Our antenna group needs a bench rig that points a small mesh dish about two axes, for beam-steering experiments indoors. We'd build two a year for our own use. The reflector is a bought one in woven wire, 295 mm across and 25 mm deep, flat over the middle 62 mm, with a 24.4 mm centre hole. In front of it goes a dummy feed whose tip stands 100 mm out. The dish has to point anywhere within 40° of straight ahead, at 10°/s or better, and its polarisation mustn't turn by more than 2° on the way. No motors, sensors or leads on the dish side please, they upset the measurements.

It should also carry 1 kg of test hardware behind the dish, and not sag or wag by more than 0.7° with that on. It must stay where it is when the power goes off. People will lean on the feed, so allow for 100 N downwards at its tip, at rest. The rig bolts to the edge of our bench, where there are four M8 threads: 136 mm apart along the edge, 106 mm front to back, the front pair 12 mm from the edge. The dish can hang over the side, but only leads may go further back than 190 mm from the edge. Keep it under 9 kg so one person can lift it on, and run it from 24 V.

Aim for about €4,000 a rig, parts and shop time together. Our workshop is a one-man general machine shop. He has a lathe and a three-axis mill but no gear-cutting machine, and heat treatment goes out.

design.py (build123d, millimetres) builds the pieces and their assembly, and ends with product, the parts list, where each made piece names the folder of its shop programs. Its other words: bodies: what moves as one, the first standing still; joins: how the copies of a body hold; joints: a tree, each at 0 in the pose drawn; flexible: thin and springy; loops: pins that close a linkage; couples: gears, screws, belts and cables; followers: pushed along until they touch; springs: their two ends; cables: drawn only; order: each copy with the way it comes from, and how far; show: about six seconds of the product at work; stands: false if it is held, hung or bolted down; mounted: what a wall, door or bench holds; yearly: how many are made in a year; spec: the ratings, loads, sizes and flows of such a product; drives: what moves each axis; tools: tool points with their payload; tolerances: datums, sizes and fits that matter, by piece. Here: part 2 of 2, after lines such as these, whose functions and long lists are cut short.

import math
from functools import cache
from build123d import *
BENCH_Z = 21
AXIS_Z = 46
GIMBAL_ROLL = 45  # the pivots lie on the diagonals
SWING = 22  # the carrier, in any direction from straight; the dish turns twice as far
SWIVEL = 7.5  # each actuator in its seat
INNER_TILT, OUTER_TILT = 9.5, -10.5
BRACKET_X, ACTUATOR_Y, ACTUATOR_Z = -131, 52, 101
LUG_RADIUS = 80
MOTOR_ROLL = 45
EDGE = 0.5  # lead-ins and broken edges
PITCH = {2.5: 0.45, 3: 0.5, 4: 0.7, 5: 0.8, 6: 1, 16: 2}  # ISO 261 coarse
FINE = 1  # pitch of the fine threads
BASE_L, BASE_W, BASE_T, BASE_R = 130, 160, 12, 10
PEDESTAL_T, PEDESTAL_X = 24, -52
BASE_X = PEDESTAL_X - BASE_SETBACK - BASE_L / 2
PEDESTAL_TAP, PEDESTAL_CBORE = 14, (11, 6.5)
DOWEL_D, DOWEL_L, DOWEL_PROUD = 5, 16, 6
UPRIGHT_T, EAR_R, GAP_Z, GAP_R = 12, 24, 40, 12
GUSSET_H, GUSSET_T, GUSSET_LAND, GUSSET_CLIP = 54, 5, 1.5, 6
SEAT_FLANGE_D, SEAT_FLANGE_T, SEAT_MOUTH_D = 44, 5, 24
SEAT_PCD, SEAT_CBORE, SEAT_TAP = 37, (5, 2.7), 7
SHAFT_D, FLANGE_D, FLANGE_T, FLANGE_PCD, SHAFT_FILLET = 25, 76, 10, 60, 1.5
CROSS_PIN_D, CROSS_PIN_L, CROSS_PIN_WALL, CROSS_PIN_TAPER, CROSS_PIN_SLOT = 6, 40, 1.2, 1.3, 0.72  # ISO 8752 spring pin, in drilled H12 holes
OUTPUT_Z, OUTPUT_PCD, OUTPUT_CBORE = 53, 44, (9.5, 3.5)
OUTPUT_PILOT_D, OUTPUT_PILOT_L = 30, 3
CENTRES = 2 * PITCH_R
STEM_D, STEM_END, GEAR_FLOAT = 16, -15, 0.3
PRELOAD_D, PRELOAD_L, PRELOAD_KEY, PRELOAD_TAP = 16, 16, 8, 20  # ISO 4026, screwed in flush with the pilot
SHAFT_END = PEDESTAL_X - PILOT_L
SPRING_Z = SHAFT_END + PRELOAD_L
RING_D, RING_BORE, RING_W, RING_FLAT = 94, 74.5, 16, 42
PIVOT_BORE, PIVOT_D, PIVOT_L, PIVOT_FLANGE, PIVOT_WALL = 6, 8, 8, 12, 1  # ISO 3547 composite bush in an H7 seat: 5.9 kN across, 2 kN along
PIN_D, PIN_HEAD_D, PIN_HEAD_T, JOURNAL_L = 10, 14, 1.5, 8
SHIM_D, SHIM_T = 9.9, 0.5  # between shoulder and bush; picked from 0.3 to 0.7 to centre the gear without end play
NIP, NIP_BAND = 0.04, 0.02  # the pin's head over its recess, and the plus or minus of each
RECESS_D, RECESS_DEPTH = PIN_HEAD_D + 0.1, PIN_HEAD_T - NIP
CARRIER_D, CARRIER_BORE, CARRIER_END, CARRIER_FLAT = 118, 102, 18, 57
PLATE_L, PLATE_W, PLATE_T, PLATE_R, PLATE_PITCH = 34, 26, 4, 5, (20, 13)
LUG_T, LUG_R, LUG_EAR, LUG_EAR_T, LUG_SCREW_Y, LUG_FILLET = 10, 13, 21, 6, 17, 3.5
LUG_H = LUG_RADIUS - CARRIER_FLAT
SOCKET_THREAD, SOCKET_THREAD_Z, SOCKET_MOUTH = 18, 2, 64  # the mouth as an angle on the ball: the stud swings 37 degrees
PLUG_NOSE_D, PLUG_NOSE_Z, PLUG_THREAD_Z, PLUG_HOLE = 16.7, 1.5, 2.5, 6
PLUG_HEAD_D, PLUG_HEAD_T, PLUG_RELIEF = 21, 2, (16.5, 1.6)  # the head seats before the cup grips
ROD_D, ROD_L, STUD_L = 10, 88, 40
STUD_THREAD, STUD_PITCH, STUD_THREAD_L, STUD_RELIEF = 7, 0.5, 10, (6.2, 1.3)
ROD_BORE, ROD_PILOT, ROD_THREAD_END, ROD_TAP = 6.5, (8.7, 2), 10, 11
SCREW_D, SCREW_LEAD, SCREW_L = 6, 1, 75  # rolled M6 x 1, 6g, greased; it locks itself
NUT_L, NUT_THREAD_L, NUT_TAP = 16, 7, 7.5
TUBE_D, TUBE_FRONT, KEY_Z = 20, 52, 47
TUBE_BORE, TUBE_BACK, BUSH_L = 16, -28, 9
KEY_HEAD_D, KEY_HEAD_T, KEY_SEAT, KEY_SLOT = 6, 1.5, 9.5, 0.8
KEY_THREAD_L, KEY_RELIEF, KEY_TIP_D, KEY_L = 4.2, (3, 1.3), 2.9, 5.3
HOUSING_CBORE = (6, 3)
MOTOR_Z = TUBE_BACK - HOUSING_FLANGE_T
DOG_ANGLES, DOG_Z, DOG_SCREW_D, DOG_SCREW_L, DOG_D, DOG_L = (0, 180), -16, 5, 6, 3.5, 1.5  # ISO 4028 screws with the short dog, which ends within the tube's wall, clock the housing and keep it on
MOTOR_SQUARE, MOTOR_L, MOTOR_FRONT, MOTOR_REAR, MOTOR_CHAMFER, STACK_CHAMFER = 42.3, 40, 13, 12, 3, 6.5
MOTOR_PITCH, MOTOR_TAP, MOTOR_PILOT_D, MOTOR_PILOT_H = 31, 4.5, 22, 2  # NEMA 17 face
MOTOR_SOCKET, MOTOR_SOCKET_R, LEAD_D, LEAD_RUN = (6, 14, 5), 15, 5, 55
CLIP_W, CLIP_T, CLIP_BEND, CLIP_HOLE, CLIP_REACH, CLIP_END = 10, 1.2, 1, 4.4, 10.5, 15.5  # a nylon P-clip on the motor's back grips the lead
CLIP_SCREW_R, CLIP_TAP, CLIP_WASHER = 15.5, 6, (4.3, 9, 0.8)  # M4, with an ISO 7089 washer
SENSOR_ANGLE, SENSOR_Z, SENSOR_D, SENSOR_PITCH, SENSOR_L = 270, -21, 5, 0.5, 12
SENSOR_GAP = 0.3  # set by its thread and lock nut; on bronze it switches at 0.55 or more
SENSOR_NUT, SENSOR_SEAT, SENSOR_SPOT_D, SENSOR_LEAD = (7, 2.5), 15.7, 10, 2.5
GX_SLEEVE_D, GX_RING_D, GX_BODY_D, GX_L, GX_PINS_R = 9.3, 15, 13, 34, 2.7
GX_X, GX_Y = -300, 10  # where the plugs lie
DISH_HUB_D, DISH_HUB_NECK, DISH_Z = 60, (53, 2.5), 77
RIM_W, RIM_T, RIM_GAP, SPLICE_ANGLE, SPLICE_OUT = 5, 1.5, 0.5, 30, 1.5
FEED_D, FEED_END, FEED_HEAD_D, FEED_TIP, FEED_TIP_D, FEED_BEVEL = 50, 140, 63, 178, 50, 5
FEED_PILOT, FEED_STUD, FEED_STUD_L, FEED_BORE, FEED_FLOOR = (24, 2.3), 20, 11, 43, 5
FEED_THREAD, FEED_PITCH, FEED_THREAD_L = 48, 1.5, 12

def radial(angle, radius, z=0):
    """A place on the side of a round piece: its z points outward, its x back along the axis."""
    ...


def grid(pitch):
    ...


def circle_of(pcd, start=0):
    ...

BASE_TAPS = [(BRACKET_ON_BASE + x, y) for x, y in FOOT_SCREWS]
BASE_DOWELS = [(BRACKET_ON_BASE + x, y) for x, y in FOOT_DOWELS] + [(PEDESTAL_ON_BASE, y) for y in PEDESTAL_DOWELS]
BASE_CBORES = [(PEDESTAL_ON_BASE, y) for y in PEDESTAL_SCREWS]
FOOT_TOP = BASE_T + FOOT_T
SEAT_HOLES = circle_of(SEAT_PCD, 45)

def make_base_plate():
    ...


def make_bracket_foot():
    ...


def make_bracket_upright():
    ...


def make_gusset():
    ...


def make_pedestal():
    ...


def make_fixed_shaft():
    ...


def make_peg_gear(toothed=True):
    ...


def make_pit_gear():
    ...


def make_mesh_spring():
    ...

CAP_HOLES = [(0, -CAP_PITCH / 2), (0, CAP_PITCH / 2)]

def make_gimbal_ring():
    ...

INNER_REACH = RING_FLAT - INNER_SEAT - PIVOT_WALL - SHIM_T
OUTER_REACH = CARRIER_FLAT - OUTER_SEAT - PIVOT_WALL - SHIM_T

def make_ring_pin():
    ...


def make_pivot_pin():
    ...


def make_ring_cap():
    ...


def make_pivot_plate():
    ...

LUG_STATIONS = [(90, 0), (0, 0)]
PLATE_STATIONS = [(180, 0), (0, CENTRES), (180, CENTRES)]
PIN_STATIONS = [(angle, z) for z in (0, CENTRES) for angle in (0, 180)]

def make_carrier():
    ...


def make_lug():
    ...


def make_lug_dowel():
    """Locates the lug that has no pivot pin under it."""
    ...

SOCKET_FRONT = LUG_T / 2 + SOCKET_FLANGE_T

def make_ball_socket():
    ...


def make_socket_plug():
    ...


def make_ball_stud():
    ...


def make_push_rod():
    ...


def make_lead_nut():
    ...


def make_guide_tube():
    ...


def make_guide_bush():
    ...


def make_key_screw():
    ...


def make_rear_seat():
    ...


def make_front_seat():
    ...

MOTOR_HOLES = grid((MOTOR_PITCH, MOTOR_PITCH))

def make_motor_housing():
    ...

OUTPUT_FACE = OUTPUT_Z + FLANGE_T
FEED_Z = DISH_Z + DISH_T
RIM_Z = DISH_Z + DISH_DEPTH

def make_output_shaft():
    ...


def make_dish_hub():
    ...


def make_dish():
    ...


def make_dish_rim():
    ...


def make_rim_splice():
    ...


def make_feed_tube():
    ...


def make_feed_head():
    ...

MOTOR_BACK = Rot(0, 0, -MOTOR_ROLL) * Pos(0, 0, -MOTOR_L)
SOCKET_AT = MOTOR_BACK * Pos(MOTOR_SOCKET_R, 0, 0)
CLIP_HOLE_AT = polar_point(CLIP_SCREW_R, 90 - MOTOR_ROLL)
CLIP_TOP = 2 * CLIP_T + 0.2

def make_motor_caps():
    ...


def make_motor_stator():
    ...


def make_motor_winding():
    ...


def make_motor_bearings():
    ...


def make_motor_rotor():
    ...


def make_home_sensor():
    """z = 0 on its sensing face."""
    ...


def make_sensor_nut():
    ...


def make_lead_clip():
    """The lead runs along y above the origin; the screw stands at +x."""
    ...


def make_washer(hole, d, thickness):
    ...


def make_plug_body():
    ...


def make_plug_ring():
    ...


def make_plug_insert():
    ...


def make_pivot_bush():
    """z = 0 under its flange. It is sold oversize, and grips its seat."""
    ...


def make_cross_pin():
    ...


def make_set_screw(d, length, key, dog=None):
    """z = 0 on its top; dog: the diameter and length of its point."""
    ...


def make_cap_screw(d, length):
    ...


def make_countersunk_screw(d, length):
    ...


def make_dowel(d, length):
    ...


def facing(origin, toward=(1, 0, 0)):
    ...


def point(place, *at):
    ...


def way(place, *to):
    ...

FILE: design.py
BENCH = Pos(0, 0, BENCH_Z)
BASE = BENCH * Pos(BASE_X, 0, 0)
FLIP = Rot(0, 180, 0)
FIXED = BENCH * facing((0, 0, AXIS_Z)) * Rot(0, 0, GIMBAL_ROLL)
REAR_RING = FIXED * Rot(0, INNER_TILT, 0)
CARRIER = REAR_RING * Rot(OUTER_TILT, 0, 0)
FRONT_RING = CARRIER * Pos(0, 0, CENTRES) * Rot(OUTER_TILT, 0, 0)
OUTPUT = FRONT_RING * Rot(0, INNER_TILT, 0)
INNER_PIVOTS = [ring * radial(angle, RING_FLAT) for ring in (REAR_RING, FRONT_RING) for angle in (90, 270)]
OUTER_PIVOTS = [CARRIER * radial(angle, CARRIER_FLAT, z) for angle, z in PIN_STATIONS]
PIVOTS = INNER_PIVOTS + OUTER_PIVOTS
SHIMS = [at * Pos(0, 0, -reach - SHIM_T) for places, reach in ((INNER_PIVOTS, INNER_REACH), (OUTER_PIVOTS, OUTER_REACH)) for at in places]
PLATES = [CARRIER * radial(angle, CARRIER_FLAT, z) for angle, z in PLATE_STATIONS]
LUGS = [CARRIER * radial(angle, CARRIER_FLAT, z) * Rot(0, 0, turn) for (angle, z), turn in zip(LUG_STATIONS, (0, 180))]  # both ears point down
SOCKETS = [CARRIER * Rot(0, 0, angle - 90) * Pos(0, LUG_RADIUS, z) for angle, z in LUG_STATIONS]
SEATS = [BENCH * facing((BRACKET_X, side * ACTUATOR_Y, ACTUATOR_Z)) for side in (-1, 1)]
TUBES = [facing(seat.position, socket.position - seat.position) for seat, socket in zip(SEATS, SOCKETS)]
SPANS = [(socket.position - seat.position).length for seat, socket in zip(SEATS, SOCKETS)]
STUDS = [tube * Pos(0, 0, span) for tube, span in zip(TUBES, SPANS)]
RODS = [stud * Pos(0, 0, -STUD_L - ROD_L) for stud in STUDS]
KEYS = [tube * radial(180, KEY_SEAT, KEY_Z) for tube in TUBES]
HOUSINGS = [tube * Rot(0, 0, MOTOR_ROLL) for tube in TUBES]
MOTORS = [housing * Pos(0, 0, MOTOR_Z) for housing in HOUSINGS]
DOGS = [housing * radial(angle, TUBE_D / 2 + DOG_SCREW_L - DOG_L, DOG_Z) for housing in HOUSINGS for angle in DOG_ANGLES]
SENSORS = [housing * radial(SENSOR_ANGLE, TUBE_BORE / 2 + SENSOR_GAP, SENSOR_Z) for housing in HOUSINGS]
CLIPS = [motor * MOTOR_BACK * Pos(0, CLIP_SCREW_R - CLIP_REACH) * Rot(0, 0, -90) * FLIP for motor in MOTORS]
PLUGS = [facing((GX_X, side * ACTUATOR_Y + GX_Y, GX_RING_D / 2), (-1, 0, 0)) for side in (-1, 1)]
GUSSETS = [BENCH * Pos(BRACKET_X, side * ACTUATOR_Y, FOOT_TOP) * Rot(0, 0, turn) * Pos(UPRIGHT_T / 2, GUSSET_T / 2) * Rot(90, 0, 0) for side in (-1, 1) for turn in (0, 180)]

if __name__ == "__main__":
    gusset, ring, ring_pin, pin, cap, plate, lug = make_gusset(), make_gimbal_ring(), make_ring_pin(), make_pivot_pin(), make_ring_cap(), make_pivot_plate(), make_lug()
    socket, socket_plug, stud, rod, nut, tube = make_ball_socket(), make_socket_plug(), make_ball_stud(), make_push_rod(), make_lead_nut(), make_guide_tube()
    bush, key, rear_seat, front_seat, housing = make_guide_bush(), make_key_screw(), make_rear_seat(), make_front_seat(), make_motor_housing()
    motor_caps, stator, winding, motor_bearings, rotor = make_motor_caps(), make_motor_stator(), make_motor_winding(), make_motor_bearings(), make_motor_rotor()
    sensor, sensor_nut, clip, washer = make_home_sensor(), make_sensor_nut(), make_lead_clip(), make_washer(*CLIP_WASHER)
    plug_body, plug_ring, plug_insert = make_plug_body(), make_plug_ring(), make_plug_insert()
    pivot_bush, shim, dowel = make_pivot_bush(), make_washer(PIVOT_BORE + 0.05, SHIM_D, SHIM_T), make_dowel(DOWEL_D, DOWEL_L)
    dog_screw = make_set_screw(DOG_SCREW_D, DOG_SCREW_L, DOG_SCREW_D / 2, (DOG_D, DOG_L))
    base_screw, flange_screw, hub_screw, lug_screw, clamp_screw = make_cap_screw(6, 16), make_cap_screw(6, 20), make_cap_screw(5, 16), make_cap_screw(4, 10), make_cap_screw(4, 16)
    motor_screw, seat_screw, clip_screw, sunk_screw = make_cap_screw(3, 10), make_cap_screw(2.5, 8), make_cap_screw(4, 8), make_countersunk_screw(4, 10)
    assembly = Compound(children=[
        BASE * make_base_plate(),  # Base plate-1
        BENCH * Pos(BRACKET_X, 0, BASE_T) * make_bracket_foot(),  # Bracket foot-1
        BENCH * facing((BRACKET_X - UPRIGHT_T / 2, 0, FOOT_TOP)) * make_bracket_upright(),  # Bracket upright-1
        *[at * gusset for at in GUSSETS],  # Gusset
        BENCH * facing((PEDESTAL_X, 0, AXIS_Z)) * make_pedestal(),  # Pedestal-1
        *[BASE * Pos(x, y, BASE_T + DOWEL_PROUD - DOWEL_L) * dowel for x, y in BASE_DOWELS],  # Dowel
        *[BASE * Pos(x, y, FOOT_TOP) * base_screw for x, y in BASE_TAPS],  # Base screw
        *[BASE * Pos(x, y, PEDESTAL_CBORE[1]) * FLIP * base_screw for x, y in BASE_CBORES],  # Base screw
        FIXED * make_fixed_shaft(),  # Fixed shaft-1
        *[FIXED * Pos(x, y, PEDESTAL_X + FLANGE_T) * flange_screw for x, y in circle_of(FLANGE_PCD)],  # Flange screw
        FIXED * make_peg_gear(),  # Peg gear-1
        FIXED * Pos(0, 0, SPRING_Z) * make_mesh_spring(),  # Mesh spring-1
        FIXED * Pos(0, 0, SHAFT_END) * FLIP * make_set_screw(PRELOAD_D, PRELOAD_L, PRELOAD_KEY),  # Preload screw-1
        OUTPUT * FLIP * make_pit_gear(),  # Pit gear-1
        OUTPUT * radial(0, CROSS_PIN_L / 2) * make_cross_pin(),  # Cross pin-1
        *[at * ring for at in (REAR_RING, FRONT_RING)],  # Gimbal ring
        *[at * ring_pin for at in INNER_PIVOTS],  # Ring pin
        *[at * pin for at in OUTER_PIVOTS],  # Pivot pin
        *[at * shim for at in SHIMS],  # Shim
        *[at * Pos(0, 0, -PIVOT_WALL) * pivot_bush for at in SHIMS],  # Pivot bush
        *[at * cap for at in INNER_PIVOTS],  # Ring cap
        *[at * Pos(x, y, PLATE_T) * sunk_screw for at in INNER_PIVOTS for x, y in CAP_HOLES],  # Plate screw
        CARRIER * make_carrier(),  # Carrier-1
        *[at * plate for at in PLATES],  # Pivot plate
        *[at * Pos(x, y, PLATE_T) * sunk_screw for at in PLATES for x, y in grid(PLATE_PITCH)],  # Plate screw
        LUGS[0] * make_lug_dowel(),  # Lug dowel-1
        *[at * lug for at in LUGS],  # Lug
        *[at * Pos(x, y, PLATE_T) * lug_screw for at in LUGS for x, y in grid(PLATE_PITCH)],  # Lug screw
        *[at * Pos(0, LUG_SCREW_Y, LUG_H + LUG_EAR_T) * clamp_screw for at in LUGS],  # Clamp screw
        *[at * socket for at in SOCKETS],  # Ball socket
        *[at * socket_plug for at in SOCKETS],  # Socket plug
        *[at * stud for at in STUDS],  # Ball stud
        *[at * rod for at in RODS],  # Push rod
        *[at * Pos(0, 0, -NUT_THREAD_L) * nut for at in RODS],  # Lead nut
        *[at * tube for at in TUBES],  # Guide tube
        *[at * bush for at in TUBES],  # Guide bush
        *[at * key for at in KEYS],  # Key screw
        *[at * rear_seat for at in SEATS],  # Rear seat
        *[at * front_seat for at in SEATS],  # Front seat
        *[at * Pos(x, y, UPRIGHT_T / 2 + SEAT_FLANGE_T - SEAT_CBORE[1]) * seat_screw for at in SEATS for x, y in SEAT_HOLES],  # Seat screw
        *[at * housing for at in HOUSINGS],  # Motor housing
        *[at * Pos(x, y, TUBE_BACK - HOUSING_CBORE[1]) * motor_screw for at in HOUSINGS for x, y in MOTOR_HOLES],  # Motor screw
        *[at * motor_caps for at in MOTORS],  # Motor caps
        *[at * stator for at in MOTORS],  # Motor stator
        *[at * winding for at in MOTORS],  # Motor winding
        *[at * motor_bearings for at in MOTORS],  # Motor bearings
        *[at * rotor for at in MOTORS],  # Motor rotor and lead screw
        *[at * dog_screw for at in DOGS],  # Housing screw
        *[at * sensor for at in SENSORS],  # Home sensor
        *[at * radial(SENSOR_ANGLE, SENSOR_SEAT, SENSOR_Z) * sensor_nut for at in HOUSINGS],  # Home sensor nut
        *[at * clip for at in CLIPS],  # Lead clip
        *[at * Pos(CLIP_REACH, 0, CLIP_TOP) * washer for at in CLIPS],  # Clip washer
        *[at * Pos(CLIP_REACH, 0, CLIP_TOP + CLIP_WASHER[2]) * clip_screw for at in CLIPS],  # Clip screw
        *[at * plug_body for at in PLUGS],  # Plug body
        *[at * plug_ring for at in PLUGS],  # Plug ring
        *[at * plug_insert for at in PLUGS],  # Plug insert
        OUTPUT * make_output_shaft(),  # Output shaft-1
        OUTPUT * make_dish_hub(),  # Dish hub-1
        *[OUTPUT * Pos(x, y, OUTPUT_Z + OUTPUT_CBORE[1]) * FLIP * hub_screw for x, y in circle_of(OUTPUT_PCD)],  # Hub screw
        OUTPUT * Pos(0, 0, DISH_Z) * Rot(0, 0, -GIMBAL_ROLL) * make_dish(),  # Dish-1
        OUTPUT * Pos(0, 0, RIM_Z - RIM_T / 2) * Rot(0, 0, 90) * make_dish_rim(),  # Dish rim-1
        OUTPUT * Pos(0, 0, RIM_Z - 2 * RIM_T) * Rot(0, 0, 90) * make_rim_splice(),  # Rim splice-1
        OUTPUT * make_feed_tube(),  # Feed tube-1
        OUTPUT * make_feed_head(),  # Feed head-1
    ])


# The product


def copies(name, *numbers):
    return [f"{name}-{n}" for n in numbers]


def run_of(name, first, count):
    return copies(name, *range(first, first + count))


def made(name, material, finish, *threads):
    return {name: {"folder": name.lower().replace(" ", "_"), "material": material, "finish": finish, **({"threads": list(threads)} if threads else {})}}


def thread(male, d, pitch, z0, z1, at=(0, 0)):
    return {"male": male, "d": d, "pitch": pitch, "from": [*at, z0], "to": [*at, z1]}


def put(names, source=None, travel=30, **more):
    return {"put": names if isinstance(names, list) else [names], **({"from": source, "travel": travel} if source is not None else {}), **more}


def outward(place):
    return way(place, 0, 0, 1)


def span_at(side, inner, outer):
    """From ball to ball of one actuator, with the gimbal at these angles."""
    lug = point(FIXED * Rot(0, inner, 0) * Rot(outer, 0, 0) * radial(LUG_STATIONS[side][0], LUG_RADIUS), 0, 0, 0)
    return (lug - SEATS[side].position).length


def slides(inner, outer):
    return {f"{name} slide": round(span_at(side, inner, outer) - SPANS[side], 2) for side, name in enumerate(SIDES)}


SIDES = ("near", "far")
STROKES = [[span_at(0, INNER_TILT, end * SWING) - SPANS[0] for end in (-1, 1)], [span_at(1, end * SWING, OUTER_TILT) - SPANS[1] for end in (1, -1)]]
ALU, STRONG_ALU, STEEL, SPRING_STEEL, SHAFT, TOUGH = "aluminium 6061-T6", "aluminium 7075-T6", "mild steel S235", "spring steel", "steel C45", "alloy steel 42CrMo4"
GEAR_STEEL = "case-hardening steel 16MnCr5"
STAINLESS, BRASS, BRONZE = "stainless steel 303", "brass C360", "phosphor bronze"
ANODISED, BLACK = "black anodised", "blackened steel"
MOTOR = "lead screw stepper motor NEMA 17 x 40, 0.42 N m, 1.7 A, M6 x 1 screw 75 long, front bearing angular contact 8 x 22 x 7, rated 500 N or more along the shaft and fitted to take pull on the screw, rear bearing 608"  # to order: the stock Tr8 screw has no room in the rod
SENSOR = "inductive proximity sensor M5 x 0.5 x 12 with lock nut, flush, 1.5 mm, PNP NC, 24 V 10 mA"
REFLECTOR = "wire mesh reflector 295 x 25 with rim, woven from 0.8 hard-drawn steel at 5 mm pitch"
GX = "GX aviation plug GX12-7, 7 contacts, 5 mm cable, 125 V, 3 A"
LOCKED = (("Lead nut", "Push rod"), ("Ball stud", "Push rod"), ("Key screw", "Guide bush"), ("Socket plug", "Ball socket"))
MOTOR_CASE = ("Motor caps", "Motor stator", "Motor winding", "Motor bearings")
PINS = run_of("Ring pin", 1, 4) + run_of("Pivot pin", 1, 4)
BUSHED = [piece for piece in ("Fixed shaft-1", "Pit gear-1", "Gimbal ring-1", "Gimbal ring-2") for _ in range(2)]


def bushed_steps(piece, source, travel):
    """A piece takes its two bushes under the press, and is then put in."""
    bushes = [put(f"Pivot bush-{n}", outward(at), 20) for n, (seat, at) in enumerate(zip(BUSHED, PIVOTS), 1) if seat == piece]
    return [{"group": f"bushed {piece.lower()}", "steps": [put(piece), *bushes]}, put(f"@bushed {piece.lower()}", source, travel)]


def pin_steps(n):
    """A pin, with its shim stuck on by grease, is slipped in by hand down to its head."""
    out = outward(PIVOTS[n - 1])
    return [{"group": f"pin {n}", "steps": [put(PINS[n - 1]), put(f"Shim-{n}", -out, 12)]}, put(f"@pin {n}", out, 30)]


def ring_steps(k, source):
    """A gimbal ring, hung on its two inner pivots."""
    capped = lambda n: [*pin_steps(n), put(f"Ring cap-{n}", outward(PIVOTS[n - 1]), 10), put(run_of("Plate screw", 2 * n - 1, 2), outward(PIVOTS[n - 1]), 15)]
    return [*bushed_steps(f"Gimbal ring-{k}", source, 60), *capped(2 * k - 1), *capped(2 * k)]


def plate_steps(n):
    """An outer pivot's pin, and the plate over it."""
    out = outward(PLATES[n - 1])
    return [*pin_steps(n + 5), put(f"Pivot plate-{n}", out, 10), put(run_of("Plate screw", 4 * n + 5, 4), out, 15)]


def actuator_steps(n):
    side = n - 1
    along, ahead, out = outward(TUBES[side]), outward(SOCKETS[side]), outward(LUGS[side])
    square_up = {"at": SOCKETS[side].position, "axis": along.cross(ahead).normalized(), "angle": along.get_angle(ahead)}
    return [put(f"Lug-{n}", out, 10), put(run_of("Lug screw", 4 * n - 3, 4), out, 35), put(f"Ball socket-{n}", ahead, 15), put(f"Clamp screw-{n}", out, 20),
            put(f"Ball stud-{n}", ahead, 60, turn=square_up),
            {"group": f"push rod {n}", "steps": [put(f"Push rod-{n}"), put(f"Lead nut-{n}", -along, 15)]},
            put(f"@push rod {n}", -along, 110), put(f"Key screw-{n}", outward(KEYS[side]), 10), put(f"Socket plug-{n}", ahead, 15),
            {"group": f"drive {n}", "steps": [put(f"Motor housing-{n}"), put([f"{part}-{n}" for part in (*MOTOR_CASE, "Motor rotor and lead screw")], -along, 90),
                                              put(run_of("Motor screw", 4 * n - 3, 4), along, 30), *[put(f"{part}-{n}", -along, 15) for part in ("Lead clip", "Clip washer", "Clip screw")]]},
            put(f"@drive {n}", -along, 80), *[put(f"Housing screw-{k}", outward(DOGS[k - 1]), 30) for k in (2 * n - 1, 2 * n)],
            put([f"Home sensor-{n}", f"Home sensor nut-{n}"], outward(SENSORS[side]), 12)]


def tube_steps(n):
    along = outward(TUBES[n - 1])
    square_up = {"at": SEATS[n - 1].position, "axis": along.cross(Vector(1, 0, 0)).normalized(), "angle": along.get_angle(Vector(1, 0, 0))}
    return [put(f"Rear seat-{n}", [1, 0, 0], 20), put(f"Guide tube-{n}", [1, 0, 0], 45, turn=square_up), put(f"Front seat-{n}", path=[[UPRIGHT_T / 2 + 1, 0, 0], along * 60]), put(run_of("Seat screw", 4 * n - 3, 4), [1, 0, 0], 15),
            put(f"Guide bush-{n}", along, 15)]


def actuator_joints(side, name):
    at, along = SEATS[side].position, outward(TUBES[side])
    return [{"name": f"{name} swivel", "type": "ball", "on": "frame", "moves": f"{name} cylinder", "at": at, "axis": along, "range": [-SWIVEL, SWIVEL]},
            {"name": f"{name} slide", "type": "slide", "on": f"{name} cylinder", "moves": f"{name} rod", "at": point(TUBES[side], 0, 0, KEY_Z), "axis": along, "range": [round(v, 1) for v in STROKES[side]]},
            {"name": f"{name} motor", "type": "hinge", "on": f"{name} cylinder", "moves": f"{name} rotor", "at": MOTORS[side].position, "axis": along}]


def leads(side, name):
    """The lead rises from its plug to the clip on the motor's back; there its cores part for the motor's socket and the sensor."""
    body, motor, plug, clip, sensor = f"{name} cylinder", MOTORS[side], PLUGS[side], CLIPS[side], SENSORS[side]
    socket, back, across, high, bend = motor * SOCKET_AT, way(motor, 0, 0, -1), way(clip, 0, -1, 0), CLIP_T + LEAD_D / 2, 3 * LEAD_D
    parting, aside = point(clip, 0, CLIP_W / 2, high), SENSOR_L + 3 * SENSOR_LEAD
    return [{"d": LEAD_D, "finish": "black rubber", "through": [[body, parting, across], [body, point(clip, 0, -CLIP_W / 2, high), across], [body, point(clip, 0, -CLIP_W / 2 - bend, high + bend), back],
                                                                [body, point(clip, 0, -CLIP_W / 2 - bend, LEAD_RUN), back], ["frame", point(plug, 0, LEAD_RUN, GX_L + LEAD_RUN), [0, 0, -1]],
                                                                ["frame", point(plug, 0, 0, GX_L + 4), [1, 0, 0]], ["frame", point(plug, 0, 0, GX_L - 15), [1, 0, 0]]]},
            {"d": 1.2, "finish": "red plastic", "through": [[body, point(socket, 0, 0, MOTOR_SOCKET[2]), back], [body, point(socket, 0, 0, 0.3), back], [body, point(socket, -4, 2, -high), across], [body, parting, across]]},
            {"d": SENSOR_LEAD, "finish": "black plastic", "through": [[body, point(sensor, 0, 0, SENSOR_L), outward(sensor)], [body, point(sensor, 3 * SENSOR_LEAD, 0, aside), back],
                                                                      [body, point(sensor, SENSOR_Z - MOTOR_Z + MOTOR_L - 5, 0, aside), back], [body, point(socket, 12, -7, -2 * high), way(socket, 0, 1, 0)],
                                                                      [body, point(clip, 0, MOTOR_SOCKET_R + 2, high + 2), across], [body, parting, across]]}]


product = {
    "name": "Spherical-gear antenna pointing rig",
    "yearly": 2,
    "pieces": {
        **made("Base plate", ALU, ANODISED),
        **made("Bracket foot", STEEL, BLACK),
        **made("Bracket upright", STEEL, BLACK),
        **made("Gusset", STEEL, BLACK),
        **made("Pedestal", ALU, ANODISED),
        **made("Fixed shaft", SHAFT, BLACK, thread(False, PRELOAD_D, PITCH[PRELOAD_D], SHAFT_END, SHAFT_END + PRELOAD_TAP)),
        **made("Peg gear", GEAR_STEEL, BLACK),
        **made("Mesh spring", SPRING_STEEL, "oiled spring steel"),
        **made("Pit gear", GEAR_STEEL, BLACK),
        **made("Gimbal ring", STRONG_ALU, ANODISED),
        **made("Ring pin", TOUGH, BLACK),
        **made("Pivot pin", TOUGH, BLACK),
        **made("Ring cap", STEEL, BLACK),
        **made("Carrier", ALU, ANODISED),
        **made("Pivot plate", STEEL, BLACK),
        **made("Lug dowel", TOUGH, BLACK),
        **made("Lug", ALU, ANODISED),
        **made("Ball socket", BRASS, "brass", thread(False, SOCKET_THREAD, FINE, SOCKET_FRONT, SOCKET_THREAD_Z)),
        **made("Socket plug", BRASS, "brass", thread(True, SOCKET_THREAD, FINE, PLUG_THREAD_Z, SOCKET_FRONT - PLUG_RELIEF[1])),
        **made("Ball stud", STAINLESS, "polished stainless steel", thread(True, STUD_THREAD, STUD_PITCH, -STUD_L - STUD_THREAD_L, -STUD_L - STUD_RELIEF[1])),
        **made("Push rod", STAINLESS, "polished stainless steel", thread(True, ROD_D, FINE, ROD_PILOT[1], ROD_THREAD_END), thread(False, STUD_THREAD, STUD_PITCH, ROD_L, ROD_L - ROD_TAP)),
        **made("Lead nut", BRONZE, "bronze", thread(False, SCREW_D, SCREW_LEAD, 0, NUT_THREAD_L), thread(False, ROD_D, FINE, NUT_L, NUT_L - NUT_TAP)),
        **made("Guide tube", SHAFT, BLACK),
        **made("Guide bush", BRONZE, "bronze", {"male": False, "d": 4, "pitch": PITCH[4], "from": [-TUBE_BORE / 2, 0, KEY_Z], "to": [-ROD_D / 2, 0, KEY_Z]}),
        **made("Key screw", TOUGH, "nickel", thread(True, 4, PITCH[4], -KEY_THREAD_L, -KEY_RELIEF[1])),
        **made("Rear seat", BRASS, "brass"),
        **made("Front seat", BRASS, "brass"),
        **made("Motor housing", ALU, ANODISED, {"male": False, "d": SENSOR_D, "pitch": SENSOR_PITCH, "from": [0, -SENSOR_SEAT, SENSOR_Z], "to": [0, -TUBE_D / 2, SENSOR_Z]}),
        **made("Output shaft", SHAFT, BLACK),
        **made("Dish hub", ALU, ANODISED, thread(False, FEED_STUD, FINE, DISH_Z - FEED_PILOT[1], OUTPUT_FACE + OUTPUT_PILOT_L + EDGE)),
        **made("Feed tube", ALU, ANODISED, thread(True, FEED_STUD, FINE, FEED_Z - FEED_STUD_L, FEED_Z - FEED_PILOT[1] - 2 * FINE), thread(True, FEED_THREAD, FEED_PITCH, FEED_END + FEED_THREAD_L, FEED_END + 2 * FEED_PITCH)),
        **made("Feed head", ALU, ANODISED, thread(False, FEED_THREAD, FEED_PITCH, FEED_END, FEED_END + FEED_THREAD_L + FEED_PITCH)),
        "Dish": {"bought": REFLECTOR, "material": "spring steel", "finish": "black paint", "grams": 120},
        "Dish rim": {"bought": REFLECTOR, "material": STEEL, "finish": "black paint", "grams": 54},
        "Rim splice": {"bought": REFLECTOR, "material": STEEL, "finish": "black paint", "grams": 5},
        "Motor caps": {"bought": MOTOR, "material": "die-cast aluminium", "finish": "black paint", "grams": 66,
                       "threads": [*[thread(False, 3, PITCH[3], 0, -MOTOR_TAP, at) for at in MOTOR_HOLES], thread(False, 4, PITCH[4], -MOTOR_L, CLIP_TAP - MOTOR_L, CLIP_HOLE_AT)]},
        "Motor stator": {"bought": MOTOR, "material": "laminated steel", "finish": "black paint", "grams": 110},
        "Motor winding": {"bought": MOTOR, "material": "copper", "finish": "copper", "grams": 38},
        "Motor bearings": {"bought": MOTOR, "material": "bearing steel", "finish": "steel", "grams": 24},
        "Motor rotor and lead screw": {"bought": MOTOR, "material": "stainless steel 304", "finish": "steel", "grams": 68, "threads": [thread(True, SCREW_D, SCREW_LEAD, MOTOR_PILOT_H, SCREW_L)]},
        "Home sensor": {"bought": SENSOR, "material": "stainless steel 303", "finish": "stainless steel", "grams": 1.5, "threads": [thread(True, SENSOR_D, SENSOR_PITCH, 0, SENSOR_L)]},
        "Home sensor nut": {"bought": SENSOR, "material": "brass, nickel plated", "finish": "nickel", "grams": 0.5, "threads": [thread(False, SENSOR_D, SENSOR_PITCH, 0, SENSOR_NUT[1])]},
        "Plug body": {"bought": GX, "material": "zinc alloy, nickel plated", "finish": "nickel", "grams": 7.9},
        "Plug ring": {"bought": GX, "material": "zinc alloy, nickel plated", "finish": "nickel", "grams": 3.6},
        "Plug insert": {"bought": GX, "material": "phenolic", "finish": "black plastic", "grams": 1.2},
        "Lead clip": {"bought": "nylon P-clip 5 mm, 10 wide, M4, black", "material": "pa6", "finish": "black plastic", "grams": 0.6, "flexible": True},
        "Shim": {"bought": "shim washer 6 x 10 x 0.5, hardened steel", "material": "steel strip, hardened", "finish": "steel", "grams": 0.2},
        "Pivot bush": {"bought": "flanged composite bush 6 x 8 x 8, flange 12", "material": "mild steel strip with sintered bronze and PTFE lining", "finish": "tin-plated steel", "grams": 1.79},
        "Dowel": {"bought": f"ISO2338 {DOWEL_D}x{DOWEL_L}"},
        "Cross pin": {"bought": "slotted spring pin ISO 8752 6 x 40, heavy duty, 26.04 kN", "material": "spring steel", "finish": "oiled spring steel", "grams": 5.289},
        "Preload screw": {"bought": f"ISO4026 M{PRELOAD_D}x{PRELOAD_L}", "finish": BLACK},
        "Housing screw": {"bought": "dog point set screw ISO 4028 M5 x 6, short dog", "material": "steel 45H", "finish": BLACK, "grams": 0.6, "threads": [thread(True, DOG_SCREW_D, PITCH[DOG_SCREW_D], 0, DOG_L - DOG_SCREW_L)]},
        "Base screw": {"bought": "ISO4762 M6x16", "finish": BLACK},
        "Flange screw": {"bought": "ISO4762 M6x20", "finish": BLACK},
        "Hub screw": {"bought": "ISO4762 M5x16", "finish": "stainless steel"},
        "Lug screw": {"bought": "ISO4762 M4x10", "finish": "stainless steel"},
        "Clamp screw": {"bought": "ISO4762 M4x16", "finish": "stainless steel"},
        "Plate screw": {"bought": "ISO10642 M4x10", "finish": "stainless steel"},
        "Motor screw": {"bought": "ISO4762 M3x10", "finish": "stainless steel"},
        "Seat screw": {"bought": "ISO4762 M2.5x8", "finish": "stainless steel"},
        "Clip screw": {"bought": "ISO4762 M4x8", "finish": BLACK},
        "Clip washer": {"bought": "ISO7089 M4"},
    },
    "bodies": {
        "frame": ["Base plate-1"],
        "peg gear": ["Peg gear-1"],
        **{name: [f"Gimbal ring-{k}", *[c for part in ("Ring pin", "Shim", "Ring cap") for c in run_of(part, 2 * k - 1, 2)], *run_of("Plate screw", 4 * k - 3, 4), *run_of("Pivot bush", 2 * k + 3, 2)]
           for k, name in ((1, "rear ring"), (2, "front ring"))},
        "carrier": ["Carrier-1", "Lug dowel-1", *run_of("Pivot pin", 1, 4), *run_of("Shim", 5, 4), *run_of("Pivot plate", 1, 3), *run_of("Plate screw", 9, 12), *run_of("Lug screw", 1, 8),
                    *[c for part in ("Lug", "Clamp screw", "Ball socket", "Socket plug") for c in copies(part, 1, 2)]],
        "output": ["Pit gear-1", "Cross pin-1", *copies("Pivot bush", 3, 4), "Output shaft-1", "Dish hub-1", *run_of("Hub screw", 1, 4), "Dish-1", "Dish rim-1", "Rim splice-1", "Feed tube-1", "Feed head-1"],
        **{f"{name} cylinder": [*[f"{part}-{n}" for part in ("Guide tube", "Guide bush", "Key screw", "Motor housing", *MOTOR_CASE, "Home sensor", "Home sensor nut", "Lead clip", "Clip washer", "Clip screw")],
                                *run_of("Motor screw", 4 * n - 3, 4), *run_of("Housing screw", 2 * n - 1, 2)] for n, name in enumerate(SIDES, 1)},
        **{f"{name} rod": [f"{part}-{n}" for part in ("Push rod", "Lead nut", "Ball stud")] for n, name in enumerate(SIDES, 1)},
        **{f"{name} rotor": [f"Motor rotor and lead screw-{n}"] for n, name in enumerate(SIDES, 1)},
    },
    "joins": [
        # MAG fillets on the bracket
        ["Bracket upright-1", "Bracket foot-1", "weld"],
        *[[g, other, "weld"] for g in run_of("Gusset", 1, 4) for other in ("Bracket foot-1", "Bracket upright-1")],
        # Spot welds, as the reflector is sold
        ["Dish rim-1", "Dish-1", "weld"], ["Rim splice-1", "Dish rim-1", "weld"],
        *[[d, "Base plate-1", "press"] for d in run_of("Dowel", 1, 4)],
        ["Cross pin-1", "Pit gear-1", "press"], ["Cross pin-1", "Output shaft-1", "press"],
        *[[f"Pivot bush-{n}", seat, "press"] for n, seat in enumerate(BUSHED, 1)],
        *[[f"Lug-{n}", f"Ball socket-{n}", "clamp"] for n in (1, 2)],
        # These threads turn or shake in use. Each is seated on its shoulder with low-strength locking compound, and can be undone
        *[[f"{a}-{n}", f"{b}-{n}", "glue"] for a, b in LOCKED for n in (1, 2)],
    ],

    "joints": [
        *[joint for side, name in enumerate(SIDES) for joint in actuator_joints(side, name)],
        {"name": "mesh preload", "type": "slide", "on": "frame", "moves": "peg gear", "at": FIXED.position, "axis": outward(FIXED), "range": [-GEAR_FLOAT, 0.05]},
        # Each range holds with the other pivot straight; the controller keeps both together within a cone of SWING
        {"name": "rear inner", "type": "hinge", "on": "frame", "moves": "rear ring", "at": FIXED.position, "axis": way(FIXED, 0, 1, 0), "range": [-SWING - INNER_TILT, SWING - INNER_TILT]},
        {"name": "rear outer", "type": "hinge", "on": "rear ring", "moves": "carrier", "at": FIXED.position, "axis": way(CARRIER, 1, 0, 0), "range": [-SWING - OUTER_TILT, SWING - OUTER_TILT]},
        {"name": "front outer", "type": "hinge", "on": "carrier", "moves": "front ring", "at": OUTPUT.position, "axis": way(CARRIER, 1, 0, 0), "range": [-SWING - OUTER_TILT, SWING - OUTER_TILT]},
        {"name": "front inner", "type": "hinge", "on": "front ring", "moves": "output", "at": OUTPUT.position, "axis": way(OUTPUT, 0, 1, 0), "range": [-SWING - INNER_TILT, SWING - INNER_TILT]},
    ],
    "loops": [{"between": [f"{name} rod", "carrier"], "type": "ball", "at": SOCKETS[side].position, "axis": outward(TUBES[side])} for side, name in enumerate(SIDES)],
    "couples": [
        *[{"follows": f"front {pivot}", "drive": f"rear {pivot}", "ratio": 1, "between": ["Pit gear-1", "Peg gear-1"]} for pivot in ("inner", "outer")],
        *[{"follows": f"{name} motor", "drive": f"{name} slide", "ratio": -360 / SCREW_LEAD, "between": [f"Motor rotor and lead screw-{n}", f"Lead nut-{n}"]} for n, name in enumerate(SIDES, 1)],
    ],
    "followers": [{"joint": "mesh preload", "between": ["Peg gear-1", "Pit gear-1"], "toward": 1}],
    "springs": [{"copy": "Mesh spring-1", "from": ["frame", point(FIXED, 0, 0, SPRING_Z)], "to": ["peg gear", point(FIXED, 0, 0, STEM_END)]}],
    # At 1.2 A a phase the motor gives 0.19 N m at 600 rpm, and through a screw of 25% efficiency 300 N; it stalls at 375 N. Dish, payload and friction ask 60 N.
    # Beyond the range, the nut meets the bush or the motor's boss, or the carrier meets the fixed flange, before a ball joint binds.
    "drives": [{"joint": f"{name} slide", "by": [f"Motor stator-{n}", f"Motor rotor and lead screw-{n}"], "rated": 150, "peak": 250, "speed": 10} for n, name in enumerate(SIDES, 1)],
    "tools": [{"on": "Output shaft-1", "at": point(OUTPUT, 0, 0, OUTPUT_FACE), "payload_kg": 1}],
    # Rails, both from the control box: 24 V 5 A, fused, through a latching stop button to two 2 A microstepping drivers; 24 V 0.1 A, fused, for the sensors.
    # Each motor (1.2 A a phase): its driver, contacts 1 to 4 of its GX12-7 plug (3 A), four cores of the 7 x 0.25 mm2 lead, the motor's socket.
    # Each home sensor (24 V, 0 V, signal): a controller input, contacts 5 to 7, and the other three cores, spliced to its own lead at the clip.
    # Homing: a slide whose sensor is covered runs out until it clears, any other runs in until it is covered, 17 mm short of straight; it is centred before the next is homed.
    # From any working pose the carrier then stays within 26 degrees; it meets the flange at 29.6. The screws lock themselves: there is no brake, encoder or fan.
    "cables": [cable for side, name in enumerate(SIDES) for cable in leads(side, name)],
    "order": [
        put("Base plate-1"), put(run_of("Dowel", 1, 4), [0, 0, 1], 15), put("Pedestal-1", [0, 0, 1], 15), put(run_of("Base screw", 7, 3), [0, 0, -1], 30),
        {"group": "bracket", "steps": [put("Bracket foot-1"), put("Bracket upright-1", [0, 0, 1], 15), put(copies("Gusset", 1, 3), [1, 0, 1], 20), put(copies("Gusset", 2, 4), [-1, 0, 1], 20)]},
        put("@bracket", [0, 0, 1], 15), put(run_of("Base screw", 1, 6), [0, 0, 1], 25),
        *tube_steps(1), *tube_steps(2),
        *bushed_steps("Fixed shaft-1", [1, 0, 0], 15), put(run_of("Flange screw", 1, 4), [1, 0, 0], 30),
        put("Peg gear-1", [1, 0, 0], 30), *ring_steps(1, [1, 0, 0]),
        put("Carrier-1", outward(CARRIER), 70), *pin_steps(5), *plate_steps(1),
        {"group": "front gimbal", "steps": [put("Output shaft-1"), put("Dish hub-1", outward(OUTPUT), 10), put(run_of("Hub screw", 1, 4), -outward(OUTPUT), 25),
                                            *bushed_steps("Pit gear-1", -outward(OUTPUT), 30), put("Cross pin-1", way(OUTPUT, 1, 0, 0), 60), *ring_steps(2, -outward(OUTPUT))]},
        put("@front gimbal", outward(CARRIER), 70), *plate_steps(2), *plate_steps(3), put("Lug dowel-1", outward(LUGS[0]), 12),
        *actuator_steps(1), *actuator_steps(2),
        put("Mesh spring-1", [-1, 0, 0], 65), put("Preload screw-1", [-1, 0, 0], 40),
        put(["Dish-1", "Dish rim-1", "Rim splice-1"], outward(OUTPUT), 30), put("Feed tube-1", outward(OUTPUT), 40), put("Feed head-1", outward(OUTPUT), 20),
        *[put([f"Plug {part}-{n}" for part in ("body", "ring", "insert")], [0, 0, 1], 20) for n in (1, 2)],
    ],
    "tolerances": {
        **{name: {"datums": [[PIN_HEAD_D / 2 - EDGE, 0, 0]], "features": [{"at": [0, 0, PIN_HEAD_T], "place": NIP_BAND}]} for name in ("Ring pin", "Pivot pin", "Lug dowel")},
        **{name: {"datums": [[RECESS_D / 2 + EDGE, 0, 0]], "features": [{"at": [0, 0, RECESS_DEPTH], "place": NIP_BAND}]} for name in ("Ring cap", "Pivot plate", "Lug")},
    },
    "show": [{"move": slides(inner, outer), "seconds": 1.3} for inner, outer in ((14, 14), (-2, 21), (-14, 14), (-14, -14), (INNER_TILT, OUTER_TILT))],
    "stands": False,
    "mounted": ["Base plate-1"],
    "spec": {"grams": 7500, "volts": 24, "loads": [{"on": "Feed head-1", "newtons": 100, "way": [0, 0, -1], "at": point(OUTPUT, 0, 0, FEED_TIP)}]},
}
